Subject: Glass handling for small workshops

Hello,

We equip workshops that cut, wash and frame flat glass. Heavy panes there are still carried by hand. We need a free-standing light craneway with a vacuum lifter, and expect to sell about 60 a year.

The craneway is nominally 6 x 6 m, meaning at least 6 m of track each way. The lifter must reach an area of 4.4 x 4.5 m. Everything has to fit on 8 x 8 m of ordinary concrete floor, under roof steel at 6 m. On site there is only a stacker, so no single hoist may exceed 500 kg.

The lifter takes panes of up to 350 kg, from 1.4 x 1.0 m upward. It fetches them upright, with their centre 1.05 m above the floor, raises that to 2.2 m at 0.1 m/s or faster, and lays them flat on tables 1 m high. It must also turn a pane a quarter turn either way in its own plane, even if gripped 50 mm off centre.

One person works it from the floor, with the controls in reach at every height. Moving a full load along may take 120 N of effort, at up to 0.4 m/s. No track may sag more than 20 mm under the load, or the lifter rolls away by itself.

The halls are damp, at 5 to 40 °C, with glass splinters about. Each has air at 7 bar, up to 1200 l/min, ending in a male G1/2 thread. Mains power would have to be brought in and kept away from wet panes.

If the supply fails, the pane must stay where it is and an alarm must sound. EN 13155 applies: the grip must hold twice the pane at the lowest permitted vacuum. A single leak must not drop it.

We aim at EUR 35,000 installed. Processes and suppliers are up to you.

Regards

## Design

**What the upright pane asks**

The rated pane weighs 350 x 9.81 = 3434 N. Upright, it hangs in front of whatever carries it. With the swivel, tilt axis and suction cups stacked up, I get 230 mm from the column's axis to the glass, so 790 Nm. A rope hoist or balancer can't hold that moment. I need a rigid column.

A telescopic column would stay low, but needs a second guide and a second lifting stage. The roof is at 6 m, so I let a single column rise between two girders. At its lowest, the foot is 1279 mm above the floor and the upper guide rollers are at 3643, so it must be at least 2364 long; I make it 2375. Fully raised, its top reaches 5.17 m.

The column is a 160 mm square aluminium extrusion with 6 mm walls. A steel tube of that size would weigh about 69 kg against 33, and the drive would lift the difference every time. The die also gives me the screw ports in the corners and a 40 mm slot in the back for free. The slot costs stiffness in twist, which I accept. Two tiers of four acetal rollers, 346 mm apart, guide it: 790 / 0.346 = 2.3 kN per tier. Set screws take up their play.

**Lifting without stored air**

I estimate column and head at 155 kg, so the drive lifts about 505 kg, or 4.95 kN. An air cylinder would need a 100 mm bore and 1500 mm of stroke. It would hold some 12 litres of compressed air behind the load, and a lost pane would send the head upward. A screw doesn't do that.

A trapezoidal screw locks itself, but at an efficiency of about 0.35 it needs 4950 x 0.1 / 0.35 = 1.4 kW at the brief's speed. My 0.8 kW vane motor already uses 17 l/s, or 1020 l/min, so that would break the 1200 limit. I choose a 32 x 10 ball screw with a spring brake. Motor torque of 10.6 Nm gives 2π x 10.6 x 0.9 / 0.010 = 6.0 kN, at 720 rpm and 120 mm/s. The brake opens only while the motor has air.

The nut is tied to the trolley and the screw hangs from it in tension, so it can't buckle. Motor, coupling and support bearing are stacked on four tie rods inside the column. The nut floats on a PTFE ring, so the screw takes hardly any side load.

**Turning and tilting**

The swivel is turned by hand. Rotation in the pane's plane needs 3434 x 0.05 = 172 Nm for the off-centre grip. A 0.2 kW air motor on an 80:1 worm gives 7 x 80 x 0.36 = 200 Nm, and the worm holds any angle. Both axes use the same spindle, housing and pair of taper roller bearings, which serves the price. A dog and two buffers stop the rotation after a quarter turn each way.

For tilt, the upright pane pulls with 3434 x 0.160 = 549 Nm about the axis. An 80 mm cylinder at 7 bar pushes 3520 N on a 221 mm arm: 778 Nm, or 700 after a tenth for its seals. A spring rod lock of 5 kN holds it; the pane asks 549 / 0.221 = 2.5 kN.

**Holding on to the glass**

Four 200 mm cups at the corners suit the smallest pane, but aren't enough. Counting only the area inside the lips' slope, at 75 kPa and dry glass's friction of 0.5, they hold 3.5 kN, just once the load. I add two 270 mm plates in the same plane. All six hold 0.185 m² x 75 kPa x 0.5 = 6.9 kN, which is 2.0 times the pane. Two circuits each serve one plate and a diagonal pair of cups, with their own ejector, reservoir and check valve. The warning unit has a battery and sounds below 75 kPa, or when the supply drops under 5 bar.

**Tracks that a person can push along**

Motors on both travels would add drives, brakes and controls to a price that has no room for them. I leave travel to the operator. About 800 kg moves with the bridge; at a rolling resistance of 1.2% that is 94 N.

An I-beam is stiff and cheap, but its running faces lie open to splinters. I use enclosed tracks, rolled from 5 mm S355 strip in two halves and welded along the head. Each craneway takes 51 m of half section, so 60 a year feed a roll-forming line with some 3 km. Runways are 180 high and girders 138, with the same head and the same inside width. One truck and one clamp therefore fit both, again for the price.

With the trolley at a girder's end, one runway carries about 6.4 kN at mid-span and sags some 14.5 mm over 5800. The 138 section would sag about 30 there. In the girders the worst case is a pane swung toward one side, which puts about 3.8 kN on that girder: roughly 18 mm.

Each of the eight trucks has four 64 mm wheels on sealed ball bearings. They are acetal, because nylon swells in damp air and would loosen on its bearings. Counter rollers under the tracks take uplift when the load hits a buffer.

**Posts, hangers and the stacker**

A welded portal frame would be too heavy to raise here, so everything bolts together on site. Posts are H sections welded from sawn flats, with the web in the bracket's plane. The recess shelters the air service unit. A post with its bracket weighs about 210 kg. The worst hanger load is 6.6 kN, 400 mm from the post's centre, so at rest the foot sees 2.6 kNm; two of the four M20 anchors take about 3.3 kN each. A buffer's push at track height comes on top; posts and anchors are still to be worked out with it, for the thickness of the buyer's floor. Every runway hangs on two M24 bolts with spherical seats, for levelling. The near runway is 550 longer than the far one, and a fifth stop block closes off the extra length.

**How the rest is made**

At 60 a year nothing deserves a mould. Plates are laser- or plasma-cut, bars and tubes sawn and drilled, rollers and pins turned. Yoke, clamps and nut carrier are milled. The cradle's housing seat, the trunnion seats and the lever's pin holes are finished after welding, where heat would pull them out of line. Screws, bearings, motors, cylinder, valves and cups are bought.

**Hoses, console and assembly**

Air climbs a post in a 16 mm hose, follows runway and girder as spirals on tension wires, and drops behind the column in a third spiral. A rotary union takes it through the swivel, and the vacuum hoses pass through the hollow worm shaft. The console stands on two pegs and lifts off as a pendant that hangs 1.2 m under the valve cabinet. Release takes two buttons, one on each box.

The lift drive is stacked and piped on the bench, then slid into the column. On site come posts, runways, bridge and trolley, then the column, whose nut carrier is bolted to the trolley, and last the yoke, handle, cradle and cup frame below it. The cabinet opens with four screws for service.

**Check against the brief**

- Track: met, 6.08 m at the shortest.
- Reach: met, 4.87 x 5.04 m.
- Floor and roof: met, 7.0 x 7.1 m and 5.17 m.
- Heaviest hoist: met, bridge with trolley, about 300 kg estimated.
- Smallest pane: met, the cups cover 1.25 x 0.89 m.
- Heights: met. The pane's centre travels from 0.935 to 2.435 m, and a flat pane goes down to 0.87 m.
- Lifting speed: met, 0.12 m/s.
- Quarter turns: met, up to 58 mm off centre.
- Controls in reach: met by the pendant for lifting, tilting, turning and stopping; missed for release, swivelling and travel. The second release button and the grips rise with the head, so release, swivelling and travel belong at low height. A plug-in pole on the handle, slanting out past a flat pane's edge so that nobody stands beneath, must bring swivelling and travel into reach. Its length and slant are to be worked out for the largest pane; that pane's size, and whether one is ever to be let go up there, I ask the buyer.
- Effort of 120 N: not shown. Climbing out of the runway's sag adds some 20 N to the 94, and hoses, side rollers and a heavier head add more. Easier-rolling wheels or stiffer runways must make room; then to be tested.
- Stopping from 0.4 m/s: met for the bridge. It brings 64 J, and one 88 J buffer could take it alone; a girder buffer gets at most 31 J of its 35 with the present head, and must be checked for the heavier one.
- Sag: 18 mm at worst by calculation, without the weight of the larger cups and third circuit; to be worked out again with it.
- Air: met for the lift motor alone, 1020 l/min, with a G1/2 inlet. Turning during a lift would add 1020 x 0.2 / 0.8 = 255 l/min and make 1275. Tilting during one would make 1201: the cylinder's 2.26 litres at 8 bar absolute, in the 6 s of a full tilt, add 181. So a valve in the manifold, switched by the lift's own pilot air, vents the feed of both while the lift runs. Whether the ejectors manage with the other 180 l/min is to be tested.
- Supply failure: brake, rod lock and worm hold, and the alarm sounds under 5 bar; to be tested. The ejectors stop, so the pane hangs on what vacuum the reservoirs keep. Whether that lasts EN 13155's five minutes is to be worked out and tested. There is no lowering without air, so a raised pane would have to be propped until air returns. Nobody should work under it: an air receiver on a post, with check valve and hand tap, must give one full lowering and feed the ejectors meanwhile; its volume is to be worked out.
- Twice the pane: missed on wet glass, where friction can be half as much. On dry glass it is 2.0 for a centred pane and slightly less off centre; to be tested. The cups need over 2 x 3434 / (75,000 x 0.25) = 0.37 m², double their present area, and make the head heavier.
- Single leak: missed, and my weakest point. One circuit holds a dry, level, centred pane just once, 3.47 kN against 3.43, and slightly less than once when the pane is turned or gripped off centre. Three equal circuits must share the larger area, so that two hold 1.3 times the pane when wet; that takes another ejector, tank, hose and gauge, a larger cabinet, and an alarm and lift interlock that watch all three.
- Strength to EN 13155: not shown. Load-bearing parts must take twice the load without lasting deformation and three times without dropping it. That is to be worked out, first for the rod lock, whose 5 kN is only about twice what the pane asks.
- Damp and splinters: served by acetal wheels, sealed bearings and enclosed tracks; to be tested. The ball screw lies bare behind the column's slot, and needs wipers on its nut and grease against rust. At 5 °C damp air can ice up the motor, so I ask the buyer how dry the supply is.
- Price: not costed; to be worked out, missing parts included, before release. Hand travel, shared trucks, clamps and spindle units, and the absence of moulds serve it.

**Not yet in the model that follows**

- No craneway may leave the works without: more suction area, third circuit, air receiver, pole, screw wipers, easier-rolling wheels or stiffer runways.

design.py (build123d, millimetres) builds the pieces and their assembly, and ends with product, the parts list, where each made piece names the folder of its shop programs. Its other words: bodies: what moves as one, the first standing still; joins: how the copies of a body hold; joints: a tree, each at 0 in the pose drawn; stops: copies that meet at the end of a range; loops: pins that close a linkage; couples: gears, screws, belts and cables; springs: their two ends; cables: drawn only; order: each copy with the way it comes from, and how far; show: about six seconds of the product at work; stands: false if it is held, hung or bolted down; mounted: what a wall, door or bench holds; carries: the load of its use; yearly: how many are made in a year; spec: the ratings, loads, sizes and flows of such a product; drives: what moves each axis; tools: tool points with their payload; unit: two parts of one bought reducer or screw. Part 1 of 5:

FILE: design.py
"""Light craneway, 6 x 6 m, with an air-powered 350 kg vacuum lifter for flat glass."""

from math import cos, pi, radians, sin, tan

from build123d import *


# Interference of press fits
PRESS, PLUG_PRESS = 0.06, 0.04  # on bushes and taper bearing cups; on tube plugs
ACETAL_PRESS = 0.18  # round a ball bearing in a wheel or roller: 0.5%, so that the seat stays tight when warm and damp
AXLE_PRESS, DOWEL_PRESS = 0.04, 0.03
RING_PRESS, CONE_PRESS = 0.01, 0.025  # under a ball bearing (k5) and a taper bearing's cone (m6)
SEAT_PRESS = 0.02  # round a ball bearing in aluminium (N7)

# Posts and head brackets
HEIGHT, BAY_X, BAY_Y, SPAN = 4300, 5800, 6600, 5800
BASE_X, BASE_Y, BASE_T, BASE_R = 550, 500, 20, 20
ANCHOR_X, ANCHOR_Y, ANCHOR_HOLE = 450, 400, 24  # for M20 floor anchors
POST_W, POST_D, FLANGE_T, POST_WEB = 180, 170, 10, 6  # HEA 180 welded up from flats
POST_L = HEIGHT - BASE_T
BRACKET_W, BRACKET_H, BRACKET_L, BRACKET_WEB = 160, 130, 440, 8
SAFETY_W, SAFETY_AT = 20, 385  # a bar under the lower flange keeps the hanger on its bracket
SERVICE_Z, SERVICE_PITCH, SERVICE_PORT, SERVICE_DEPTH = 1400, 70, 45, 58  # air service unit in a post's recess
POST_CLIPS = (1750, 2900, 4050)  # heights of its hose's clips

# Hangers
HANGER_L, HANGER_W, HANGER_H, HANGER_T, HANGER_HOLE = 320, 80, 45, 8, 28
CLAW_W, CLAW_T, CLAW_HEEL, CLAW_BOLT = 65, 12, 122, 90
SQUARE_WASHER_W, SQUARE_WASHER_T = 50, 5  # DIN 436 for M16
BALL_WASHER_D, BALL_WASHER_H, BALL_WASHER_BORE = 44, 13, 25  # DIN 6319 C with D, for M24
UPLIFT_GAP = 1  # under the channel, so that the bolt can swing 3 degrees on its ball seat
CLAMP_W, CLAMP_T, CLAMP_TOP, CLAMP_JAW, CLAMP_THROAT = 80, 40, 35, 13, 22
CLAMP_ROOF, CLAMP_PLAY, CLAMP_R = 3, 0.5, 8
CLAMP_BOLT_X, CLAMP_BOLT_Z = 25, 20

# Enclosed tracks: two rolled halves, welded along the head
TRACK_W, TRACK_T, TRACK_SLOT = 80, 5, 22  # the halves are welded over a gauge bar that holds the slot to 0.5
NECK_H, HEAD_W, HEAD_H = 16, 50, 32
RUNWAY_H, RUNWAY_Z, RUNWAY_END = 180, 3815, 3240
FAR_L, NEAR_L = 6430, 6980
GIRDER_H, GIRDER_Z, GIRDER_L, GIRDER_GAUGE = 138, 3595, 6080, 740
CAP_T, CAP_SCREW_PITCH = 10, 40
STOP_T, STOP_H, STOP_Z, STOP_BOLT_PITCH = 40, 70, 45, 36
STOP_L = TRACK_W - 2 * TRACK_T - 1.5
BUFFER_D, BUFFER_L, BUFFER_STUD = 50, 100, 14  # a pair stops the loaded trolley from 0.5 m/s in 70 mm, with 2 kN
RUNWAY_BUFFER_D, RUNWAY_BUFFER_L = 63, 160  # one alone stops the bridge's end when the loaded trolley stands there
WIRE_LEG, WIRE_FOOT, WIRE_T, WIRE_H, WIRE_OUT = 80, 50, 6, 60, 65  # tension wires for the spiral hoses
TERMINAL_STUD, TERMINAL_TAKE_UP, TERMINAL_L = 30, 15, 55

# Wheel trucks
TRUCK_L, TRUCK_T, TRUCK_LOW, TRUCK_TOP, TONGUE_W = 264, 12, 10, 66, 48
WHEEL_D, WHEEL_W, WHEEL_IN, WHEELBASE, WHEEL_BORE, WHEEL_HUB_D = 64, 16, 12, 110, 30, 40
WHEEL_BEARING = (15, 35, 11)  # 6202, sealed
WHEEL_Z, WHEEL_OUT = TRACK_T + WHEEL_D / 2, WHEEL_IN + WHEEL_W
AXLE_D, AXLE_COLLAR_D, AXLE_COLLAR_L = 20, 24, 6
SIDE_ROLLER_D, SIDE_ROLLER_W, SIDE_ROLLER_X, SHOULDER_D, SHOULDER_L = 19, 11, 116, 8, 12
PIN_D, PIN_HOLE, PIN_HEAD_D, PIN_HEAD_H, PIN_END_D, PIN_DROP = 19.8, 20, 28, 4, 16, 32
PIN_FLOAT, WASHER_PLAY = 1.5, 0.5  # room for the scatter and the coat of a fork, and for the thickest washer
FORK_GAP, FORK_T, FORK_TOP = 40, 5, 6
FORK_W = FORK_GAP + 2 * FORK_T
SPACER_D, SPACER_WALL = 28, 3.5
SPACER_L = (FORK_GAP - TRUCK_T) / 2 - 0.5

# End carriages
BRIDGE_X, TROLLEY_Y = 350, -1990
CARRIAGE_L, CARRIAGE_BASE, CARRIAGE_END_H, CARRIAGE_BELLY, CARRIAGE_BELLY_L = 970, 900, 73, 125, 640
GIRDER_DROP = RUNWAY_Z - GIRDER_Z - GIRDER_H
CARRIAGE_CLIP, CARRIAGE_COUNTER = (100, -40), 280  # hose clip and counter rollers

# Trolley
TROLLEY_L, TROLLEY_BASE, TROLLEY_H = 700, 500, 60
COUNTER_D, COUNTER_Y, COUNTER_GAP = 54, 318, 0.3
COUNTER_DROP = COUNTER_D / 2 + COUNTER_GAP
CROSS_W, CROSS_H, CROSS_T, CROSS_L = 80, 40, 4, GIRDER_GAUGE - FORK_W
CROSS_CLIP, TROLLEY_CLIP = 115, 162

# Column guide
SLEEVE_W, SLEEVE_T, SLEEVE_Z, SLEEVE_L = 180, 6, 3325, 290
GUIDE_D, GUIDE_L, GUIDE_TREAD, GUIDE_WAIST, GUIDE_BORE, GUIDE_BEYOND = 50, 130, 40, 38, 20, 28
GUIDE_BEARING, GUIDE_RELIEF = (15, 35, 15.9), 28  # 3202, double row, sealed: a roller's two bear 13.6 kN at rest
GUIDE_SPACER_D, GUIDE_SPACER_WALL, GUIDE_SPACER_L = 18, 1, GUIDE_L - 2 * GUIDE_BEARING[2]
LUG_T, LUG_W, LUG_ROOT, LUG_HOLE = 12, 32, 42, 15.3
SHIM_D, SHIM_T = 21, 1  # picked from 0.5 to 1.5 to suit the welded lugs
GUIDE_SET, ADJUSTER_L = 0.8, 16  # each roller is set against the column by two screws
ANCHOR_W, ANCHOR_T, ANCHOR_PITCH = 150, 15, 35

# Column
COLUMN_W, COLUMN_R, COLUMN_L = 160, 12, 2375
COLUMN_T, COLUMN_SLOT, COLUMN_GUSSET, PORT_PITCH, PORT_THREAD = 6, 40, 32, 130, 34
COLUMN_CAP_T = 12
COLUMN_CLIP = (30, 365)  # beside the slot and over the foot: it holds the supply hose above the circle that the cup frame turns in
GUIDE_R = COLUMN_W / 2 + GUIDE_D / 2
LIFT_DOWN, LIFT_UP = 40, 1460

# Lift drive: a ball screw in the column winds it up through a nut on the trolley
SCREW_D, SCREW_LEAD = 32, 10
BALL_NUT_D, BALL_NUT_L, SAFETY_NUT_L = 50, 90, 25  # DIN 69051, flange form B
NUT_FLANGE_D, NUT_FLANGE_T, NUT_FLATS, NUT_PCD = 80, 14, 62, 65
FLOAT_D, FLOAT_L, SLIDE_D, SLIDE_T = 6, 20, 58, 4  # the nut floats 1.5 each way round four shoulder screws
CARRIER_W, CARRIER_H, CARRIER_FRONT, CARRIER_BACK, CARRIER_BORE, CARRIER_TONGUE = 80, 100, -42, 70, 38, 36
LIFT_BUFFER = (36, 56, 15)  # bore, outside, length
STEADY_BEARING, STEADY_SHOULDER, STEADY_RIB = (15, 32, 9), 19, 26  # 6002, sealed
STEADY_FLOAT = 1  # each way, for the stack's scatter and the column's warmth
SUPPORT_BORE, SUPPORT_D, SUPPORT_L, SUPPORT_COLLAR = 20, 57, 52, 34  # support unit FK20
SUPPORT_FLANGE_D, SUPPORT_FLATS, SUPPORT_FLANGE_T, SUPPORT_PCD = 85, 68, 22, 70
SCREW_NUT_D, SCREW_NUT_T, SCREW_NUT_PITCH = 32, 11, 1
COUPLING_D, COUPLING_L, COUPLING_WEB, COUPLING_GAP, COUPLING_KEY, COUPLING_KEY_H = 40, 50, 10, 5, 5, 2.3
MOTOR_D, MOTOR_L, MOTOR_SPIGOT, MOTOR_PCD, MOTOR_SHAFT = 80, 220, 40, 62, 14
LIFT_VALVE, FITTING_L = (70, 56, 95), 16
LIFT_VALVE_PORTS, UNION_PORTS = (8, 22, 36, 56, 81), (77, 57, 37, 13)  # heights of lower, raise, enable, the head's air, and the inlet
MOTOR_PLATE_T, THRUST_PLATE_T, THRUST_PLATE_PLAY = 10, 12, 1
TIE_TUBE_D, TIE_TUBE_WALL, TIE_ROD_L, TIE_ROD_IN = 14, 2.5, 585, 16
BELL_D, BELL_WALL, SHAFT_END_PLAY = 120, 2.5, 0.8

# Spindle unit, shared by swivel and rotation; lengths run from the spindle's face
TAPER_BEARING = (50, 80, 20)  # 32010 X
SEAL_D, SEAL_W, SEAL_AT = 60, 7, 18
PILOT_D, PILOT_L, SPINDLE_FLANGE_D, SPINDLE_FLANGE_T, SPINDLE_PCD = 50, 4, 110, 14, 86
FRONT_BEARING_AT, REAR_BEARING_AT, SPINDLE_L, SPINDLE_BORE = 27, 62, 96, 28
KEY_W, KEY_TO, UNION_SHAFT_FROM = 8, 17.3, 66  # DIN 6885 keyway in a 28 bore
KEYWAY_W = KEY_W + 0.08  # D10, the sliding fit: the keyed shafts are pushed in unseen
HOSE_WAY_D, HOSE_WAY_TO, THREAD_FROM = 30, 26, 79
LOCKNUT_D, LOCKNUT_T, LOCKNUT_PITCH = 70, 14, 1.5  # GUK M50 x 1.5
LOCKNUT_AT = REAR_BEARING_AT + TAPER_BEARING[2]
MOUNT_AT, MOUNT_T, SPIGOT_D = 16, 15, 90
HOUSING_D, HOUSING_END, HOUSING_RIB_D, HOUSING_PCD, HOUSING_SCREW_AT = 130, 85, 72, 106, 72  # the locknut stands clear of it, for a hook spanner
HOOD_T, HOOD_BORE = 15, 75  # the plate behind a housing makes room for the locknut
HOOD_END = HOUSING_END + HOOD_T
REGISTER_L, REGISTER_PLAY = 2.5, 0.04  # spigots centre that plate in the rear cup's bore, and union or gearbox in the plate
HOOD_SPIGOT = TAPER_BEARING[1] - PRESS - REGISTER_PLAY
UNION_PLATE_D, UNION_PLATE_T, UNION_D, UNION_L, UNION_PCD, UNION_HOLE = 130, 5, 80, 90, 56, 36

# Rotation drive: a worm gearbox of 63 centre distance, with its air motor on top
WORM_CENTRES, GEARBOX_R, GEARBOX_REACH, GEARBOX_DEEP, GEARBOX_PCD, GEARBOX_BORE = 63, 72, 102, 103, 100, 14
WORM_MOTOR_D, WORM_MOTOR_L, WORM_FLANGE_D, WORM_PORTS = 38, 158, 70, (107, 123)
GEAR_PLATE_W, GEAR_PLATE_R, GEAR_PLATE_SCREWS = 131, 8, (104, 112)
DOG_W, DOG_T, DOG_H, DOG_R, TURN = 30, 20, 29, 113, 90  # a dog on the hub plate meets a buffer after a quarter turn each way
TURN_BUFFER_D, TURN_BUFFER_L = 30, 25

# Yoke; lengths run from the column's axis and the yoke's top
YOKE_Z, YOKE_T, YOKE_W, YOKE_FRONT, YOKE_STEP, YOKE_BACK = 1300, 45, 350, -108, 10, 130
ARM_GAP, ARM_SHIM_T = 170, 1  # shims are picked from 0.5 to 1.5 to suit the welded handle
TAIL_W = ARM_GAP - 2 * ARM_SHIM_T
YOKE_R, RECESS_D, RECESS_H, SPINDLE_GRIP = 9, 114, 12, 17
CHEEK_T, CHEEK_W, CHEEK_SCREW_PITCH, CHEEK_SINK, DOWEL_D, DOWEL_L = 25, 70, 44, 11, 8, 24
CHEEK_X, DOWEL_HOLE = YOKE_W / 2 - CHEEK_T, DOWEL_L / 2 + 2
TAIL_SCREWS, TAIL_DOWELS, TAIL_DOWEL_D, TAIL_DOWEL_L, TAIL_DOWEL_HOLE = (58, 85), (35, 108), 10, 30, 22
PIVOT_Y, PIVOT_Z, PIVOT_D = -70, -230, 30
CHEEK_H = -YOKE_T - PIVOT_Z
KEEPER_W, KEEPER_H, KEEPER_T, KEEPER_FLAT, KEEPER_PITCH, KEEPER_Z = 50, 26, 5, 10, 30, 25
COLUMN_Z = YOKE_Z - RECESS_H + MOUNT_AT + MOUNT_T
COLUMN_TOP = COLUMN_Z + COLUMN_L

# The lift drive's heights, from the swivel spindle's face
SWIVEL_Z, UNION_AT = YOKE_Z - RECESS_H, HOOD_END + UNION_PLATE_T
CAP_AT = COLUMN_TOP - SWIVEL_Z
BALL_NUT_AT = CAP_AT - LIFT_BUFFER[2] - LIFT_DOWN - SAFETY_NUT_L - BALL_NUT_L
CARRIER_AT = BALL_NUT_AT - SLIDE_T - CARRIER_H
SUPPORT_AT = CARRIER_AT - LIFT_UP - LIFT_BUFFER[2] - SUPPORT_L
THRUST_AT = SUPPORT_AT + SUPPORT_FLANGE_T
COUPLING_AT = SUPPORT_AT - SCREW_NUT_T - COUPLING_GAP - COUPLING_L
MOTOR_AT = COUPLING_AT - COUPLING_GAP - MOTOR_PLATE_T
TIE_TUBE_L, BELL_L = MOTOR_AT - UNION_AT, THRUST_AT - MOTOR_AT - MOTOR_PLATE_T

# Tilting cradle; lengths run from the tilt axis
HUB_Y, HUB_Z = -60, -95
CRADLE_W, CRADLE_T, CRADLE_H, CRADLE_BOSS, CRADLE_REAR = 134, 8, 140, 38, 36
FACE_W, FACE_R, FACE_EARS = 166, 20, 260  # the face stands out past the sides, which are welded to it from outside
ROD_PIN_FLOAT = 0.8  # the sides are welded on a jig that holds their outer faces
EAR_AT = DOG_W / 2 + TURN_BUFFER_L
TUBE_D, TUBE_WALL = 50, 8
PIVOT_BUSH = (30, 38, 30, 46, 4)  # ISO 2795 flanged: bore, outside, length, flange, its thickness
TUBE_L = 2 * (CHEEK_X - PIVOT_BUSH[4]) - 0.6
LEVER, LEVER_ANGLE, LEVER_R, TILT = 318, 72, 28, 90
ROD_END = (LEVER * cos(radians(LEVER_ANGLE)), -LEVER * sin(radians(LEVER_ANGLE)))

# Tilt cylinder, ISO 15552, 80 x 450; lengths run from its trunnions
LEAN, TILT_BORE, TILT_STROKE, TILT_ROD, TILT_REACH = 26, 80, 450, 25, 680
TILT_W, TILT_NOSE, TILT_L, TILT_END, TILT_PISTON, TILT_SPARE = 93, 55, 578, 40, 40, 0.4
ROD_LOCK_W, ROD_LOCK_L = 89, 90
TRUNNION_W, TRUNNION_D, TRUNNION_L, TRUNNION_RING = 110, 20, 20, 28
EYE_D, EYE_W, EYE_SHANK, EYE_L = 50, 25, 28, 77  # ISO 8139, M20 x 1.5
CHECK_BLOCK = (30, 50, 60, 68)  # piloted check valves and throttles: out, wide, long, from the trunnions
TRUNNION = (PIVOT_Y + ROD_END[0] + TILT_REACH * sin(radians(LEAN)), PIVOT_Z + ROD_END[1] + TILT_REACH * cos(radians(LEAN)))
TRUNNION_BUSH = (20, 26, 20)  # ISO 2795
CUP_D, CUP_FLANGE_D, CUP_FLANGE_T, CUP_PCD = 45, 75, 8, 60

# Handle
ARM_T, ARM_LOW, ARM_SADDLE, EAR_R = 10, -140, -10, 46
ARM_NECK, ARM_NECK_TO, ARM_BELLY_FROM = -75, 105, 140  # the gearbox swings up under the neck
HANDLE_Y, HANDLE_W, HANDLE_TUBE, HANDLE_WALL = 450, 580, 40, 3
HANDLE_LOW, HANDLE_TOP, RUNG_Z, UPRIGHT_X = -205, 55, -55, 150
GRIP_X, GRIP_Y, GRIP_D, RAIL_T = 270, 650, 35, 10
GRIP_L = (HANDLE_TOP - HANDLE_LOW) / 2 - RAIL_T
STUB_L, GRIP_ROD_L = 130, 295

# Console and valve cabinet: wide, long, deep
SHEET_T, LIP, LIP_SCREW_IN = 2, 20, 11
CONSOLE, CONSOLE_X, CONSOLE_SCREW_PITCH = (160, 130, 66), -190, 90
PANEL_HOLE, PANEL_NUT_FLATS, PANEL_NUT_T, PANEL_BEHIND = 16, 19, 5, 28
GAUGE_SPOTS = [(-28, -38), (28, -38)]
SELECTOR_SPOTS = [(-38, 2), (0, 2), (38, 2)]  # lift, tilt, rotation
BUTTON_SPOTS = [(-45, 36), (-8, 36)]  # release, suction
STOP_SPOT = (38, 36)
PEG_D, PEG_L, PEG_THREAD, PEG_HOLE, PEG_Y = 16, 60, 11, 16.5, 15  # the console lifts off its two pegs; selectors and buttons lie over the bar
GLAND_D, GLAND_FLATS, GLAND_NECK, GLAND_L, GLAND_NUT_T = 25, 32, 10, 28, 6  # M25 x 1.5
CONSOLE_GLAND, CABINET_GLAND = (44, 26), (-40, 85)  # along the side and from the back
CLINCH_HOLE, CLINCH_D = 5.4, 7.9  # self-clinching nut M4
CABINET, CABINET_Y, CABINET_Z = (160, 430, 130), 195, -30
MANIFOLD, MANIFOLD_AT, MANIFOLD_SCREWS, PORT_ROW = (116, 100, 58), -40, (100, 80), 38
VALVE, VALVE_PITCH = (16, 40, 12), 18
EJECTOR, EJECTOR_AT, EJECTOR_PITCH = (25, 100, 56), (46, -158), 84
EJECTOR_PORTS = (24, 6, -8, -24)  # air, gauge, tank and cups
WARNING = (50, *EJECTOR[1:])
TANK_D, TANK_L, TANK_SPOTS = 100, 108, [(-26, 68), (26, 162)]
GROMMET_HOLE, GROMMET_BORE, GROMMET_D, GROMMET_LIP = 36, 30, 44, 2.5
GROMMET_DEPTHS = (32, 96)

# Cup frame; lengths run from the spindle's face toward the glass
HUB_W, HUB_H, HUB_T, HUB_R = 220, 420, 10, 25
SPAR, SPAR_T, SPAR_R = 35, 2, 4
PAD_Z, ARM_ANGLE, STAY_ANGLE = 145, 21, 15
ARM_FROM, ARM_TO, LINK_AT, STAY_FROM = 30, 405, 385, 60
EXTENSION_W, EXTENSION_FROM, EXTENSION_TO, LOCK_AT, LOCK_PITCH, CUP_AT = 30, 220, 585, 300, 60, 560
SPAR_MID = HUB_T + SPAR / 2
LINK_L = (PAD_Z + LINK_AT * sin(radians(ARM_ANGLE))) / cos(radians(ARM_ANGLE)) - SPAR / 2
STAY_L = (LINK_AT - SPAR / 2) / cos(radians(ARM_ANGLE + STAY_ANGLE)) - STAY_FROM
GLASS, PAD_D, SUCKER_D, SUCKER_H, SUCKER_TRAVEL = 100, 270, 200, 30, 8  # on their pull stops the cups lie in the pads' plane, so all six carry
SUCKER_RING_D, SUCKER_RING_W = 76, 6
SUCKER_PORT, PAD_PORT, BACK_AT, BACK_T = 50, 94, 14, 8
ELBOW_AT, ELBOW_OUT, ELBOW_BORE = 11.5, 16, 6
PAD_POST_D, PAD_POST_L = 50, GLASS - SUCKER_H - HUB_T
STEM_D, STEM_COLLAR, STEM_FRONT, STEM_BACK, RELIEF_D, RELIEF_W = 16, 17.5, 19, 20, 9.4, 3.15
SPRING_D, SPRING_WIRE, SPRING_COILS, SPRING_FREE = 22, 1.6, 4, 39
SPRING_L = GLASS - SUCKER_H - SPAR_MID - EXTENSION_W / 2
STEM_L = SPRING_L + EXTENSION_W
SPLITTER, SPLITTER_X, SPLITTER_PITCH = (24, 60, 50), 88, 44

# Fasteners and pipe threads
PITCH = {4: 0.7, 5: 0.8, 6: 1, 8: 1.25, 10: 1.5, 12: 1.75, 16: 2, 24: 3}
CORE = {4: 3.3, 5: 4.2, 6: 5, 8: 6.8, 10: 8.5, 12: 10.2, 16: 14, 24: 21}
CLEAR = {4: 4.5, 5: 5.5, 6: 6.6, 8: 9, 10: 11, 12: 13.5, 16: 17.5}
FLATS = {6: 10, 8: 13, 10: 16, 12: 18, 16: 24, 24: 36}
HEX_HEAD = {10: 6.4, 12: 7.5, 16: 10, 24: 15}
NUT_H = {8: 6.8, 10: 8.4, 12: 10.8, 16: 14.8, 24: 21.5}
THIN_NUT_H = {6: 3, 8: 4}
NYLON_H = {8: 2.4, 10: 3, 12: 3.6, 16: 4.8, 24: 7.2}
WASHER = {6: (6.4, 12, 1.6), 12: (13, 24, 2.5), 16: (17, 30, 3)}
LOCK_WASHER = {4: (4.3, 7, 0.5), 5: (5.3, 9, 0.6)}  # ribbed conical washers under the short screws in sheet, drawn pressed flat
CAP_HEAD = {4: 7, 5: 8.5, 6: 10, 8: 13, 10: 16, 12: 18}
KEY = {4: 3, 5: 4, 6: 5, 8: 6, 10: 8, 12: 10}
SHOULDER_SIZES = {5: (9.5, 4.5), 6: (11, 5.5)}  # ISO 7379, by thread: its length, and the head's height
SINK, COUNTERBORE = 2.24, 17.5  # ISO 10642 head over its thread; counterbore for M10
E_CLIP = {12: (23, 1.3)}  # DIN 6799, by groove: outside, thickness
CLIP_PLAY, CLIP_END = 0.2, 2.5
G14_D, G14_PITCH, G12_D, G12_PITCH = 13.157, 1.337, 20.955, 1.814  # ISO 228, G1/4 and G1/2

# Air hoses
SUPPLY_D, FEED_D, HOSE_D, SMALL_D, SIGNAL_D, PILOT_TUBE_D, BUNDLE_D, ROPE_D = 16, 10, 8, 6, 4, 3, 15, 4
SPIRAL_R, TRACK_TURNS, PENDANT_TURNS, PENDANT_COIL_Y = 50, 22, 3, 350
DROP_TURNS, DROP_X, DROP_TOP, DROP_RUN_OUT = 6, 50, 3258, 40  # this spiral hugs the column's back, inside the circle that the glass sweeps; a last quarter turn runs out level into its clip
CLIP_T, CLIP_REACH = 1, 16  # DIN 3016: the band, and from screw to hose
HOSE_CLIP, ARM_CLIP = (SUPPLY_D, 9, 4), (HOSE_D, 20, 8)  # bore, wide, screw

ON_FLOOR = (Align.CENTER, Align.CENTER, Align.MIN)
HANGING = (Align.CENTER, Align.CENTER, Align.MAX)
PX, NX, PY, NY, PZ, NZ = (1, 0, 0), (-1, 0, 0), (0, 1, 0), (0, -1, 0), (0, 0, 1), (0, 0, -1)
BOTH = (-1, 1)


# ---------------------------------------------------------------- features that many pieces share

def at(origin, z=PZ, x=None):
    """A place whose z axis points along z."""
    return Plane(origin, x_dir=x, z_dir=z).location


def grid(wide, long):
    return [(i * wide / 2, j * long / 2) for j in BOTH for i in BOTH]


def ring(pcd, count, start=0):
    return [(pcd / 2 * cos(radians(start + 360 * k / count)), pcd / 2 * sin(radians(start + 360 * k / count))) for k in range(count)]


def along(angle, reach, start=(0, 0)):
    return start[0] + reach * cos(radians(angle)), start[1] + reach * sin(radians(angle))


def hole(d, depth):
    """A hole that goes in from each current location."""
    Cylinder(d / 2, depth, align=HANGING, mode=Mode.SUBTRACT)


def tapped(d, depth):
    """A blind thread, drilled three pitches deeper."""
    hole(d, depth)
    hole(CORE[d], depth + 3 * PITCH[d])


def dowel_hole(d, depth):
    """Reamed tight for a dowel; it ends in the drill's point."""
    hole(d - DOWEL_PRESS, depth)
    with Locations((0, 0, -depth)):
        Cone(0, (d - DOWEL_PRESS) / 2, 0.3 * d, align=HANGING, mode=Mode.SUBTRACT)


def countersunk(d, depth):
    hole(CLEAR[d], depth)
    Cone(0, SINK * d / 2 + 0.1, SINK * d / 2 + 0.1, align=HANGING, mode=Mode.SUBTRACT)


def step(d, start, end, mode=Mode.ADD):
    """A round length on the z axis."""
    with Locations((0, 0, start)):
        Cylinder(d / 2, end - start, align=ON_FLOOR, mode=mode)


def rims(piece, *circles):
    """The circular edges about the z axis that have these (diameter, z)."""
    round_edges = piece.edges().filter_by(GeomType.CIRCLE)
    return [e for e in round_edges for d, z in circles if abs(2 * e.radius - d) < 0.001 and (e.arc_center - Vector(0, 0, z)).length < 0.001]


def clip_groove(d, groove, start, way=1):
    """The groove for an E-clip, from start onward."""
    low, high = sorted((start, start + way * (E_CLIP[groove][1] + 0.05)))
    step(d + 1, low, high, Mode.SUBTRACT)
    step(groove, low, high)


def strip_section(line, t, plane=Plane.XY):
    """Sheet of thickness t along a centre line, bent to an inner radius of t."""
    with BuildSketch(plane) as section:
        with BuildLine():
            FilletPolyline(line, radius=1.5 * t)
        trace(line_width=t)
    return section.sketch


def box_section(w, h, wall, r):
    with BuildSketch() as section:
        RectangleRounded(w, h, r)
        RectangleRounded(w - 2 * wall, h - 2 * wall, r - wall, mode=Mode.SUBTRACT)
    return section.sketch


def channel_section(w, h, wall):
    with BuildSketch() as section:
        Rectangle(w, h, align=(Align.CENTER, Align.MIN))
        with Locations((0, wall)):
            Rectangle(w - 2 * wall, h, align=(Align.CENTER, Align.MIN), mode=Mode.SUBTRACT)
    return section.sketch


def angle_section(w, h, wall):
    with BuildSketch() as section:
        Rectangle(w, wall, align=Align.MIN)
        Rectangle(wall, h, align=Align.MIN)
    return section.sketch


def flat_bar(w, h, length):
    with BuildPart() as bar:
        Box(w, h, length, align=ON_FLOOR)
    return bar.part


def sleeve(bore, outside, length, lead_in=0):
    with BuildPart() as tube:
        step(outside, 0, length)
        step(bore, 0, length, Mode.SUBTRACT)
        if lead_in:
            chamfer(tube.edges().filter_by(GeomType.CIRCLE), lead_in)
    return tube.part


def headed_pin(grip, play):
    """A 20 mm pin with a head; beyond its grip it is turned down for a washer and an E-clip."""
    shoulder = grip + play
    groove = shoulder + WASHER[16][2] + WASHER_PLAY
    end = groove + E_CLIP[12][1] + CLIP_END
    with BuildPart() as pin:
        step(PIN_HEAD_D, -PIN_HEAD_H, 0)
        step(PIN_D, 0, shoulder)
        step(PIN_END_D, shoulder, end)
        clip_groove(PIN_END_D, 12, groove)
        chamfer(rims(pin, (PIN_END_D, end), (PIN_D, shoulder), (PIN_HEAD_D, -PIN_HEAD_H)), 0.8)
    return pin.part


# ---------------------------------------------------------------- posts and hangers

def make_base_plate():
    with BuildPart() as plate:
        with BuildSketch():
            RectangleRounded(BASE_X, BASE_Y, BASE_R)
        extrude(amount=BASE_T)
        with Locations((0, 0, BASE_T)), Locations(*grid(ANCHOR_X, ANCHOR_Y)):
            hole(ANCHOR_HOLE, BASE_T)
    return plate.part


def make_post_flange():
    return flat_bar(POST_W, FLANGE_T, POST_L)


def make_post_web():
    with BuildPart() as web:
        Box(POST_WEB, POST_D - 2 * FLANGE_T, POST_L, align=ON_FLOOR)
        with Locations(*[at((POST_WEB / 2, s * SERVICE_PITCH / 2, SERVICE_Z - BASE_T), PX) for s in BOTH]):
            hole(6, POST_WEB)  # M6: any post can take the service unit and its hose
        with Locations(*[at((POST_WEB / 2, SERVICE_PORT - CLIP_REACH, z - BASE_T), PX) for z in POST_CLIPS]):
            hole(4, POST_WEB)
    return web.part


def make_bracket_flange():
    return flat_bar(BRACKET_W, FLANGE_T, BRACKET_L)


def make_bracket_web():
    with BuildPart() as web:
        Box(BRACKET_WEB, BRACKET_H - 2 * FLANGE_T, BRACKET_L, align=ON_FLOOR)
        with Locations(at((BRACKET_WEB / 2, 0, BRACKET_L / 2), PX)):
            hole(4, BRACKET_WEB)  # M4 for a hose clip
    return web.part


def make_safety_bar():
    return flat_bar(BRACKET_W, FLANGE_T, SAFETY_W)


def make_hanger_channel():
    with BuildPart() as channel:
        extrude(channel_section(HANGER_W, HANGER_H, HANGER_T), HANGER_L / 2, both=True)
        with Locations(at((0, 0, 0), NY)):
            hole(HANGER_HOLE, HANGER_T)
        with Locations(*[at((0, 0, s * CLAW_BOLT), NY) for s in BOTH]):
            hole(CLEAR[16], HANGER_T)
    return channel.part


def make_hanger_claw():
    """A lever: its heel stands on the channel, and two thirds of the bolt's pull press its toe on the flange, whatever that measures."""
    with BuildPart() as claw:
        extrude(angle_section(CLAW_W, CLAW_T + FLANGE_T, CLAW_T), HANGER_W / 2, both=True)
        with Locations(at((CLAW_HEEL - CLAW_BOLT, 0, 0), NY)):
            hole(CLEAR[16], CLAW_T)
    return claw.part


def clamp_opening():
    with BuildSketch() as opening:
        with Locations((0, -HEAD_H)):
            RectangleRounded(HEAD_W + 2 * CLAMP_PLAY, HEAD_H + CLAMP_ROOF, CLAMP_R, align=(Align.CENTER, Align.MIN))
            Rectangle(CLAMP_THROAT, CLAMP_JAW, align=(Align.CENTER, Align.MAX))
    return opening.sketch


def make_track_clamp():
    """Slides over a track's head and is bolted through it: hung on an M24 bolt under a bracket, or bolted between two carriage plates."""
    low = -HEAD_H - CLAMP_JAW
    with BuildPart() as clamp:
        with BuildSketch():
            with Locations((0, low)):
                Rectangle(CLAMP_W, CLAMP_TOP - low, align=(Align.CENTER, Align.MIN))
            add(clamp_opening(), mode=Mode.SUBTRACT)
        extrude(amount=CLAMP_T / 2, both=True)
        with Locations(at((0, CLAMP_TOP, 0), PY)):
            hole(24, CLAMP_TOP - CLAMP_ROOF)
        with Locations(*[(s * CLAMP_BOLT_X, CLAMP_BOLT_Z, CLAMP_T / 2) for s in BOTH]):
            hole(CLEAR[12], CLAMP_T)
        with Locations(at((CLAMP_W / 2, -HEAD_H / 2, 0), PX)):
            hole(CLEAR[8], CLAMP_W)
    return clamp.part


# ---------------------------------------------------------------- tracks

def track_line(height):
    """Centre line of a track half: lip, wall, shoulder, neck and head."""
    t, box = TRACK_T / 2, height - HEAD_H - NECK_H
    wall, head = TRACK_W / 2 - t, HEAD_W / 2 - t
    return [(TRACK_SLOT / 2, t), (wall, t), (wall, box - t), (t, box - t), (t, box + NECK_H + t), (head, box + NECK_H + t), (head, height - t), (0, height - t)]


def track_half(height, length, clamps, more_stops=()):
    """Either half serves either side, so each has its holes from both ends."""
    stops = [s * (length - STOP_T) / 2 for s in BOTH] + list(more_stops)
    with BuildPart() as half:
        extrude(strip_section(track_line(height), TRACK_T, Plane.YZ), length / 2, both=True)
        with Locations(*[at((x, TRACK_W / 2, STOP_Z + s * STOP_BOLT_PITCH / 2), PY) for x in stops for s in BOTH]):
            hole(CLEAR[10], TRACK_T)
        with Locations(*[at((s * x, HEAD_W / 2, height - HEAD_H / 2), PY) for x in clamps for s in BOTH]):
            hole(CLEAR[8], TRACK_T)  # for the clamps' cross bolts
    return half.part


OVERHANG_STOP = FAR_L - (NEAR_L + STOP_T) / 2  # opposite the far runway's end, from the near runway's middle


def runway_clamps(length):
    return [s * BAY_X / 2 - RUNWAY_END + length / 2 for s in BOTH]


def make_far_runway_half():
    return track_half(RUNWAY_H, FAR_L, runway_clamps(FAR_L))


def make_near_runway_half():
    """Punched alike at both ends, so that either can be the overhang."""
    return track_half(RUNWAY_H, NEAR_L, runway_clamps(NEAR_L), [s * OVERHANG_STOP for s in BOTH])


def make_girder_half():
    return track_half(GIRDER_H, GIRDER_L, [SPAN / 2])


def end_cap(height):
    with BuildPart() as cap:
        with BuildSketch():
            RectangleRounded(TRACK_W, height - HEAD_H - NECK_H, 2 * TRACK_T, align=(Align.CENTER, Align.MIN))
        extrude(amount=CAP_T)
        with Locations(*[(s * CAP_SCREW_PITCH / 2, STOP_Z, CAP_T) for s in BOTH]):
            countersunk(8, CAP_T)
    return cap.part


def make_runway_cap():
    return end_cap(RUNWAY_H)


def make_girder_cap():
    return end_cap(GIRDER_H)


def make_stop_block():
    with BuildPart() as block:
        Box(STOP_T, STOP_H, STOP_L)
        with Locations(*[(0, s * STOP_BOLT_PITCH / 2, STOP_L / 2) for s in BOTH]):
            hole(CLEAR[10], STOP_L)
        with Locations(at((STOP_T / 2, 0, 0), PX), *[at((-STOP_T / 2, 0, s * CAP_SCREW_PITCH / 2), NX) for s in BOTH]):
            tapped(8, 18)
    return block.part


def make_wire_bracket():
    with BuildPart() as bracket:
        extrude(angle_section(WIRE_LEG, WIRE_FOOT, WIRE_T), WIRE_H / 2, both=True)
        with Locations(at((WIRE_OUT, 0, 0), NY)):
            hole(CLEAR[8], WIRE_T)
        with Locations(*[at((0, WIRE_FOOT - STOP_T / 2, s * STOP_BOLT_PITCH / 2), NX) for s in BOTH]):
            hole(CLEAR[10], WIRE_T)
    return bracket.part


# ---------------------------------------------------------------- trucks, end carriages and trolley

def make_truck_plate():
    with BuildPart() as plate:
        with BuildSketch() as outline:
            with Locations((0, TRUCK_LOW)):
                Rectangle(TRUCK_L, TRUCK_TOP - TRUCK_LOW, align=(Align.CENTER, Align.MIN))
                Rectangle(TONGUE_W, TRUCK_LOW + PIN_DROP, align=(Align.CENTER, Align.MAX))
            fillet(outline.vertices().filter_by_position(Axis.Y, TRUCK_LOW, TRUCK_TOP), 6)
            with Locations((0, -PIN_DROP)):
                Circle(TONGUE_W / 2)
        extrude(amount=TRUCK_T / 2, both=True)
        with Locations(*[(s * WHEELBASE / 2, WHEEL_Z, TRUCK_T / 2) for s in BOTH]):
            hole(AXLE_D, TRUCK_T)
        with Locations((0, -PIN_DROP, TRUCK_T / 2)):
            hole(PIN_HOLE, TRUCK_T)
        with Locations(*[at((s * SIDE_ROLLER_X, TRUCK_LOW, 0), NY) for s in BOTH]):
            tapped(6, 13)
    return plate.part


def make_wheel_axle():
    """Pressed into the truck plate up to its collar."""
    journal, seat, width = WHEEL_BEARING[0] + RING_PRESS, AXLE_D + AXLE_PRESS, WHEEL_BEARING[2]
    shoulder, end = WHEEL_OUT - width, WHEEL_OUT + E_CLIP[12][1] + CLIP_END
    with BuildPart() as axle:
        step(seat, -shoulder, shoulder)
        step(AXLE_COLLAR_D, TRUCK_T / 2, TRUCK_T / 2 + AXLE_COLLAR_L)
        step(journal, -end, end)
        for s in BOTH:
            clip_groove(journal, 12, s * WHEEL_OUT, s)
        chamfer(rims(axle, (journal, end), (journal, -end), (seat, shoulder), (seat, -shoulder)), 0.5)
    return axle.part


def make_wheel():
    """Its hub reaches nearly to the truck plate, so that the wheel can't creep off its bearing."""
    seat, width, hub = WHEEL_BEARING[1] - ACETAL_PRESS, WHEEL_BEARING[2], TRUCK_T / 2 + 0.5 - WHEEL_IN
    with BuildPart() as wheel:
        step(WHEEL_D, 0, WHEEL_W)
        step(WHEEL_HUB_D, hub, 0)
        step(WHEEL_BORE, hub, WHEEL_W, Mode.SUBTRACT)
        step(seat, WHEEL_W - width, WHEEL_W, Mode.SUBTRACT)
        chamfer(rims(wheel, (WHEEL_D, 0), (WHEEL_D, WHEEL_W), (seat, WHEEL_W)), 1)
    return wheel.part


def make_side_roller():
    return sleeve(SHOULDER_D + 0.2, SIDE_ROLLER_D, SIDE_ROLLER_W, 0.5)


def make_load_pin():
    return headed_pin(FORK_W, PIN_FLOAT)


def make_pin_spacer():
    return sleeve(SPACER_D - 2 * SPACER_WALL, SPACER_D, SPACER_L)


def make_carriage_plate():
    top, low, straight = -FORK_TOP, -FORK_TOP - CARRIAGE_END_H, (CARRIAGE_L - CARRIAGE_END_H) / 2
    with BuildPart() as plate:
        with BuildSketch():
            with Locations((0, (top + low) / 2)):
                SlotCenterToCenter(2 * straight, CARRIAGE_END_H)
            with BuildLine():
                belly = ThreePointArc((-CARRIAGE_BELLY_L / 2, low), (0, -CARRIAGE_BELLY), (CARRIAGE_BELLY_L / 2, low))
                Line(belly @ 1, belly @ 0)
            make_face()
        extrude(amount=FORK_T / 2, both=True)
        with Locations((0, 0, FORK_T / 2)):
            with Locations(*[(s * x, -drop) for x, drop in ((CARRIAGE_BASE / 2, PIN_DROP), (CARRIAGE_COUNTER, COUNTER_DROP)) for s in BOTH]):
                hole(PIN_HOLE, FORK_T)
            with Locations(*[(s * GIRDER_GAUGE / 2 + k * CLAMP_BOLT_X, CLAMP_BOLT_Z - GIRDER_DROP) for s in BOTH for k in BOTH]):
                hole(CLEAR[12], FORK_T)
            with Locations(CARRIAGE_CLIP):
                hole(4, FORK_T)
    return plate.part


def make_trolley_channel():
    top = TROLLEY_H + FORK_TOP
    pins = [(top - drop, s * y) for drop, y in ((PIN_DROP, TROLLEY_BASE / 2), (COUNTER_DROP, COUNTER_Y)) for s in BOTH]
    with BuildPart() as channel:
        extrude(channel_section(FORK_W, TROLLEY_H, FORK_T), TROLLEY_L / 2, both=True)
        with Locations(*[at((FORK_W / 2, y, z), PX) for y, z in pins]):
            hole(PIN_HOLE, FORK_W)
        with Locations(at((0, 0, TROLLEY_CLIP), NY)):
            hole(4, FORK_T)
    return channel.part


def make_cross_tube():
    with BuildPart() as tube:
        extrude(box_section(CROSS_W, CROSS_H, CROSS_T, 2 * CROSS_T), CROSS_L / 2, both=True)
        with Locations(at((0, -CROSS_H / 2, CROSS_CLIP), NY)):
            hole(4, CROSS_T)  # vents the weld, then takes a hose clip
    return tube.part


def make_counter_roller():
    return sleeve(PIN_HOLE, COUNTER_D, FORK_GAP - 1, 1)


ANCHOR_SCREWS = [CARRIER_H / 2 + k * ANCHOR_PITCH for k in (-1, 0, 1)]


def make_guide_sleeve():
    with BuildPart() as guide:
        extrude(box_section(SLEEVE_W, SLEEVE_W, SLEEVE_T, 2 * SLEEVE_T), SLEEVE_L)
        with Locations(*[at((0, SLEEVE_W / 2, SWIVEL_Z + CARRIER_AT - SLEEVE_Z + z), PY) for z in ANCHOR_SCREWS]):
            hole(CLEAR[12], SLEEVE_T)
    return guide.part


def make_anchor_plate():
    """Leads the nut carrier's moment to the sleeve's corners."""
    with BuildPart() as plate:
        Box(ANCHOR_W, ANCHOR_T, CARRIER_H, align=ON_FLOOR)
        with Locations(*[at((0, ANCHOR_T / 2, z), PY) for z in ANCHOR_SCREWS]):
            hole(CLEAR[12], ANCHOR_T)
    return plate.part


def make_nut_carrier():
    """Rides inside the column; its tongue reaches through the slot, and is bolted to the sleeve."""
    wall = SLEEVE_W / 2 - SLEEVE_T
    with BuildPart() as carrier:
        with BuildSketch():
            with Locations((0, CARRIER_FRONT)):
                Rectangle(CARRIER_W, CARRIER_BACK - CARRIER_FRONT, align=(Align.CENTER, Align.MIN))
                Rectangle(CARRIER_TONGUE, wall - CARRIER_FRONT, align=(Align.CENTER, Align.MIN))
        extrude(amount=CARRIER_H)
        with Locations((0, 0, CARRIER_H)):
            hole(CARRIER_BORE, CARRIER_H)
            with Locations(*ring(NUT_PCD, 4, 45)):
                tapped(5, 12)
        with Locations(*[at((0, wall, z), PY) for z in ANCHOR_SCREWS]):
            tapped(12, 28)
    return carrier.part


def make_slide_ring():
    """The ball nut lies on it, and so follows the screw without side load."""
    return sleeve(CARRIER_BORE, SLIDE_D, SLIDE_T)


LUG_OUT = SLEEVE_W / 2 - GUIDE_R + LUG_W


def make_roller_lug():
    """Welded to the sleeve along its straight side; the roller's axle lies in the slot, against a set screw."""
    inner, outer, tail = LUG_OUT - LUG_W, LUG_OUT, -GUIDE_BEYOND - LUG_ROOT
    with BuildPart() as lug:
        with BuildSketch() as outline:
            Polygon((inner, tail), (inner + LUG_T, tail), (outer, -GUIDE_BEYOND), (outer, outer), (inner, outer), align=None)
            fillet(outline.vertices().group_by(Axis.Y)[-1], 6)
            SlotCenterToCenter(2 * GUIDE_SET, LUG_HOLE, mode=Mode.SUBTRACT)
        extrude(amount=LUG_T / 2, both=True)
        with Locations(at((outer, 0, 0), PX)):
            hole(6, outer)
    return lug.part


def make_guide_roller():
    """Two treads that run near the column's corners."""
    seat, width = GUIDE_BEARING[1] - ACETAL_PRESS, GUIDE_BEARING[2]
    end = GUIDE_L / 2
    with BuildPart() as roller:
        step(GUIDE_WAIST, -end, end)
        step(GUIDE_D, -end, GUIDE_TREAD - end)
        step(GUIDE_D, end - GUIDE_TREAD, end)
        step(GUIDE_BORE, -end, end, Mode.SUBTRACT)
        step(GUIDE_RELIEF, -end, width + 2 - end, Mode.SUBTRACT)
        step(GUIDE_RELIEF, end - width - 2, end, Mode.SUBTRACT)
        step(seat, -end, width - end, Mode.SUBTRACT)
        step(seat, end - width, end, Mode.SUBTRACT)
        chamfer(rims(roller, (GUIDE_D, end), (GUIDE_D, -end), (seat, end), (seat, -end)), 0.5)
    return roller.part


def make_guide_spacer():
    """Lies between a roller's two inner rings."""
    return sleeve(GUIDE_SPACER_D - 2 * GUIDE_SPACER_WALL, GUIDE_SPACER_D, GUIDE_SPACER_L)


LUG_AT = GUIDE_L / 2 + SHIM_T + LUG_T / 2
GUIDE_CLIP_AT = LUG_AT + LUG_T / 2 + 2 * CLIP_PLAY


def make_guide_axle():
    d, end = GUIDE_BEARING[0], GUIDE_CLIP_AT + E_CLIP[12][1] + CLIP_END
    with BuildPart() as axle:
        step(d, -end, end)
        for s in BOTH:
            clip_groove(d, 12, s * GUIDE_CLIP_AT, s)
        chamfer(rims(axle, (d, end), (d, -end)), 0.5)
    return axle.part


# ---------------------------------------------------------------- column and spindle unit

def column_section():
    """An extrusion with a screw port in each corner, and a slot in its back for the nut carrier and the hoses."""
    inside = COLUMN_W - 2 * COLUMN_T
    with BuildSketch() as section:
        Rectangle(inside, inside)
        chamfer(section.vertices(), COLUMN_GUSSET)
        fillet(section.vertices(), 3)
        room = section.sketch
        RectangleRounded(COLUMN_W, COLUMN_W, COLUMN_R)
        add(room, mode=Mode.SUBTRACT)
        with Locations((0, COLUMN_W / 2)):
            Rectangle(COLUMN_SLOT, 4 * COLUMN_T, mode=Mode.SUBTRACT)
        with Locations(*grid(PORT_PITCH, PORT_PITCH)):
            Circle(CORE[10] / 2, mode=Mode.SUBTRACT)
    return section.sketch


COLUMN_CLIP_SPOT = at((COLUMN_CLIP[0], COLUMN_W / 2, COLUMN_CLIP[1]), PY, PZ)


def make_column():
    with BuildPart() as column:
        extrude(column_section(), COLUMN_L)
        with Locations(at((0, 0, COLUMN_L), PZ, PX), at((0, 0, 0), NZ, PX)), Locations(*grid(PORT_PITCH, PORT_PITCH)):
            hole(10, PORT_THREAD)
        with Locations(COLUMN_CLIP_SPOT):
            hole(4, COLUMN_T)
    return column.part


def make_column_cap():
    """The screw's steady bearing is pressed into it."""
    seat = STEADY_BEARING[1] - SEAT_PRESS
    with BuildPart() as cap:
        with BuildSketch():
            RectangleRounded(COLUMN_W, COLUMN_W, COLUMN_R)
        extrude(amount=COLUMN_CAP_T)
        with Locations((0, 0, COLUMN_CAP_T)):
            hole(STEADY_RIB, COLUMN_CAP_T)
            hole(seat, STEADY_BEARING[2])
            with Locations(*grid(PORT_PITCH, PORT_PITCH)):
                countersunk(10, COLUMN_CAP_T)
        chamfer(rims(cap, (seat, COLUMN_CAP_T)), 0.5)
    return cap.part


def housing_seat(plate):
    """The bore and four M10 threads that take a bearing housing."""
    with Locations((0, 0, MOUNT_T)):
        hole(SPIGOT_D, MOUNT_T)
        with Locations(*ring(HOUSING_PCD, 4)):
            hole(10, MOUNT_T)
    chamfer(rims(plate, (SPIGOT_D, MOUNT_T)), 0.5)


def make_column_foot():
    with BuildPart() as foot:
        with BuildSketch():
            RectangleRounded(COLUMN_W, COLUMN_W, COLUMN_R)
        extrude(amount=MOUNT_T)
        housing_seat(foot)
        with Locations(at((0, 0, 0), NZ, PX)), Locations(*grid(PORT_PITCH, PORT_PITCH)):
            countersunk(10, MOUNT_T)
    return foot.part


def make_bearing_housing():
    seat, width = TAPER_BEARING[1] - PRESS, TAPER_BEARING[2]
    spigot, face = SPIGOT_D - 0.05, MOUNT_AT + MOUNT_T
    with BuildPart() as housing:
        step(spigot, MOUNT_AT, face)
        step(HOUSING_D, face, HOUSING_END)
        step(HOUSING_RIB_D, MOUNT_AT, HOUSING_END, Mode.SUBTRACT)
        step(seat, MOUNT_AT, FRONT_BEARING_AT + width, Mode.SUBTRACT)
        step(seat, REAR_BEARING_AT, HOUSING_END, Mode.SUBTRACT)
        chamfer(rims(housing, (spigot, MOUNT_AT), (seat, MOUNT_AT), (HOUSING_D, face), (HOUSING_D, HOUSING_END)), 1)
        chamfer(rims(housing, (seat, HOUSING_END)), 0.5)
        with Locations((0, 0, HOUSING_END)):
            with Locations(*ring(HOUSING_PCD, 4)):
                hole(CLEAR[10], HOUSING_END - face)
                hole(COUNTERBORE, HOUSING_END - HOUSING_SCREW_AT)
            with Locations(*ring(HOUSING_PCD, 4, 45)):
                tapped(8, 18)
    return housing.part


def make_spindle(stock=0):
    """stock: what the lathe leaves on the seats and the seal's land for grinding."""
    seat, pilot = TAPER_BEARING[0], PILOT_D - 0.05
    with BuildPart() as spindle:
        step(pilot, -PILOT_L, 0)
        step(SPINDLE_FLANGE_D, 0, SPINDLE_FLANGE_T)
        step(SEAL_D + stock, SPINDLE_FLANGE_T, FRONT_BEARING_AT)
        step(seat + stock, FRONT_BEARING_AT, THREAD_FROM)
        step(seat + CONE_PRESS, FRONT_BEARING_AT, FRONT_BEARING_AT + TAPER_BEARING[2])
        step(seat, THREAD_FROM, SPINDLE_L)  # M50 x 1.5
        step(SPINDLE_BORE, -PILOT_L, SPINDLE_L, Mode.SUBTRACT)
        step(HOSE_WAY_D, -PILOT_L, HOSE_WAY_TO, Mode.SUBTRACT)
        chamfer(rims(spindle, (SEAL_D + stock, FRONT_BEARING_AT)), 1 + stock / 2)
        chamfer(rims(spindle, (pilot, -PILOT_L), (SPINDLE_FLANGE_D, 0), (SPINDLE_FLANGE_D, SPINDLE_FLANGE_T), (seat, SPINDLE_L),
                     (SPINDLE_BORE, SPINDLE_L), (HOSE_WAY_D, -PILOT_L)), 1)
        with Locations((0, 0, -PILOT_L)):
            Box(KEY_TO, KEYWAY_W, PILOT_L + SPINDLE_L, align=(Align.MIN, Align.CENTER, Align.MIN), mode=Mode.SUBTRACT)
        with Locations((0, 0, SPINDLE_FLANGE_T)), Locations(*ring(SPINDLE_PCD, 6)):
            hole(10, SPINDLE_FLANGE_T)
    return spindle.part


TIE_RODS = ring(HOUSING_PCD, 4, 45)

def make_union_plate():
    """A hood over the swivel's locknut that centres the union on the housing's bore; the lift drive's tie rods clamp it."""
    top = HOOD_T + UNION_PLATE_T
    with BuildPart() as plate:
        step(UNION_PLATE_D, 0, top)
        step(HOOD_SPIGOT, -REGISTER_L, 0)
        step(HOOD_BORE, -REGISTER_L, HOOD_T, Mode.SUBTRACT)
        step(UNION_HOLE, HOOD_T, top, Mode.SUBTRACT)
        chamfer(rims(plate, (HOOD_SPIGOT, -REGISTER_L), (UNION_HOLE, top), (UNION_PLATE_D, 0), (UNION_PLATE_D, top)), 0.5)
        with Locations((0, 0, top)), Locations(*TIE_RODS):
            hole(CLEAR[8], top)
        with Locations(*[at((x, y, HOOD_T), NZ) for x, y in ring(UNION_PCD, 2)]):
            countersunk(6, UNION_PLATE_T)
    return plate.part


def make_tie_tube():
    return sleeve(TIE_TUBE_D - 2 * TIE_TUBE_WALL, TIE_TUBE_D, TIE_TUBE_L)


def make_coupling_bell():
    """Stands round the tie rods between motor plate and thrust plate, and keeps fingers from the coupling."""
    return sleeve(BELL_D - 2 * BELL_WALL, BELL_D, BELL_L)


def make_motor_plate():
    with BuildPart() as plate:
        step(UNION_PLATE_D, 0, MOTOR_PLATE_T)
        with Locations((0, 0, MOTOR_PLATE_T)):
            hole(MOTOR_SPIGOT + 0.4, MOTOR_PLATE_T)
            with Locations(*TIE_RODS):
                hole(CLEAR[8], MOTOR_PLATE_T)
            with Locations(*ring(MOTOR_PCD, 4)):
                hole(CLEAR[6], MOTOR_PLATE_T)
    return plate.part


def make_thrust_plate():
    """Lies on the support unit's flange, and the head hangs from it on the tie rods; the column's walls keep it from turning."""
    wide = COLUMN_W - 2 * (COLUMN_T + THRUST_PLATE_PLAY)
    with BuildPart() as plate:
        with BuildSketch() as outline:
            Rectangle(wide, wide)
            chamfer(outline.vertices(), COLUMN_GUSSET)
        extrude(amount=THRUST_PLATE_T)
        with Locations((0, 0, THRUST_PLATE_T)):
            hole(SUPPORT_D + 0.4, THRUST_PLATE_T)
            with Locations(*TIE_RODS):
                hole(CLEAR[8], THRUST_PLATE_T)
            with Locations(*ring(SUPPORT_PCD, 4, 45)):
                hole(6, THRUST_PLATE_T)
    return plate.part


# ---------------------------------------------------------------- yoke and cradle

CHEEK_SCREWS = [(s * (CHEEK_X + CHEEK_T / 2), PIVOT_Y + k * CHEEK_SCREW_PITCH / 2) for s in BOTH for k in BOTH]
CHEEK_DOWELS = [(s * (CHEEK_X + CHEEK_T / 2), PIVOT_Y) for s in BOTH]


def on_tail(spots_y, out=0):
    """Places on both sides of the yoke's tail, with z pointing outward."""
    return [at((s * (TAIL_W / 2 + out), y, -YOKE_T / 2), (s, 0, 0)) for s in BOTH for y in spots_y]


def make_yoke_plate():
    with BuildPart() as plate:
        with BuildSketch() as outline:
            with Locations((0, YOKE_FRONT)):
                Rectangle(YOKE_W, YOKE_STEP - YOKE_FRONT, align=(Align.CENTER, Align.MIN))
                Rectangle(TAIL_W, YOKE_BACK - YOKE_FRONT, align=(Align.CENTER, Align.MIN))
            fillet(outline.vertices(), YOKE_R)
        extrude(amount=-YOKE_T)
        hole(RECESS_D, RECESS_H)
        hole(PILOT_D, YOKE_T)
        chamfer(rims(plate, (PILOT_D, -RECESS_H)), 0.5)
        with Locations(*ring(SPINDLE_PCD, 6), *CHEEK_SCREWS):
            hole(CLEAR[10], YOKE_T)
        with Locations(*CHEEK_SCREWS):
            hole(COUNTERBORE, CHEEK_SINK)
        with Locations(*[at((x, y, -YOKE_T), NZ) for x, y in ring(SPINDLE_PCD, 6)]):
            hole(COUNTERBORE, YOKE_T - RECESS_H - SPINDLE_GRIP)
        with Locations(*[at((x, y, -YOKE_T), NZ) for x, y in CHEEK_DOWELS]):
            hole(DOWEL_D, DOWEL_HOLE)
        with Locations(*on_tail(TAIL_SCREWS)):
            tapped(12, 23)
        with Locations(*on_tail(TAIL_DOWELS)):
            dowel_hole(TAIL_DOWEL_D, TAIL_DOWEL_HOLE)
    return plate.part


def make_yoke_cheek():
    with BuildPart() as cheek:
        with BuildSketch():
            Rectangle(CHEEK_W, CHEEK_H, align=(Align.CENTER, Align.MIN))
            Circle(CHEEK_W / 2)
        extrude(amount=CHEEK_T / 2, both=True)
        with Locations((0, 0, CHEEK_T / 2)):
            hole(PIVOT_D, CHEEK_T)
            with Locations(*[(s * KEEPER_PITCH / 2, KEEPER_Z) for s in BOTH]):
                tapped(6, 13)
        chamfer(rims(cheek, (PIVOT_D, CHEEK_T / 2), (PIVOT_D, -CHEEK_T / 2)), 0.5)
        with Locations(*[at((s * CHEEK_SCREW_PITCH / 2, CHEEK_H, 0), PY) for s in BOTH]):
            tapped(10, 24)
        with Locations(at((0, CHEEK_H, 0), PY)):
            dowel_hole(DOWEL_D, DOWEL_HOLE)
    return cheek.part


TILT_PIN_D, TILT_PIN_L = PIVOT_D - 0.1, YOKE_W + KEEPER_T + 7
KEEPER_SLOT, KEEPER_SLOT_AT, KEEPER_SLOT_R = KEEPER_T + 1, YOKE_W + KEEPER_T / 2, 0.5


def make_tilt_pin(stock=0):
    """The keeper in its slot stops it from sliding and turning. stock: what the lathe leaves for grinding."""
    d = TILT_PIN_D + stock
    with BuildPart() as pin:
        step(d, 0, TILT_PIN_L)
        chamfer(rims(pin, (d, 0), (d, TILT_PIN_L)), 1 + stock / 2)
        with BuildSketch(Plane.YZ):
            with Locations((KEEPER_FLAT, KEEPER_SLOT_AT)):
                RectangleRounded(PIVOT_D, KEEPER_SLOT, KEEPER_SLOT_R, align=(Align.MIN, Align.CENTER))
        extrude(amount=PIVOT_D, both=True, mode=Mode.SUBTRACT)
    return pin.part


def make_pin_keeper():
    with BuildPart() as keeper:
        with BuildSketch():
            with Locations((0, KEEPER_FLAT + 0.3)):
                RectangleRounded(KEEPER_W, KEEPER_H, 3, align=(Align.CENTER, Align.MIN))
        extrude(amount=KEEPER_T)
        with Locations(*[(s * KEEPER_PITCH / 2, KEEPER_Z, KEEPER_T) for s in BOTH]):
            hole(CLEAR[6], KEEPER_T)
    return keeper.part


def make_pivot_tube():
    _, seat, length, _, flange = PIVOT_BUSH
    end, depth = TUBE_L / 2, length - flange + 1
    with BuildPart() as tube:
        step(TUBE_D, -end, end)
        step(TUBE_D - 2 * TUBE_WALL, -end, end, Mode.SUBTRACT)
        step(seat, -end, depth - end, Mode.SUBTRACT)
        step(seat, end - depth, end, Mode.SUBTRACT)
        chamfer(rims(tube, (seat, end), (seat, -end)), 0.5)
    return tube.part
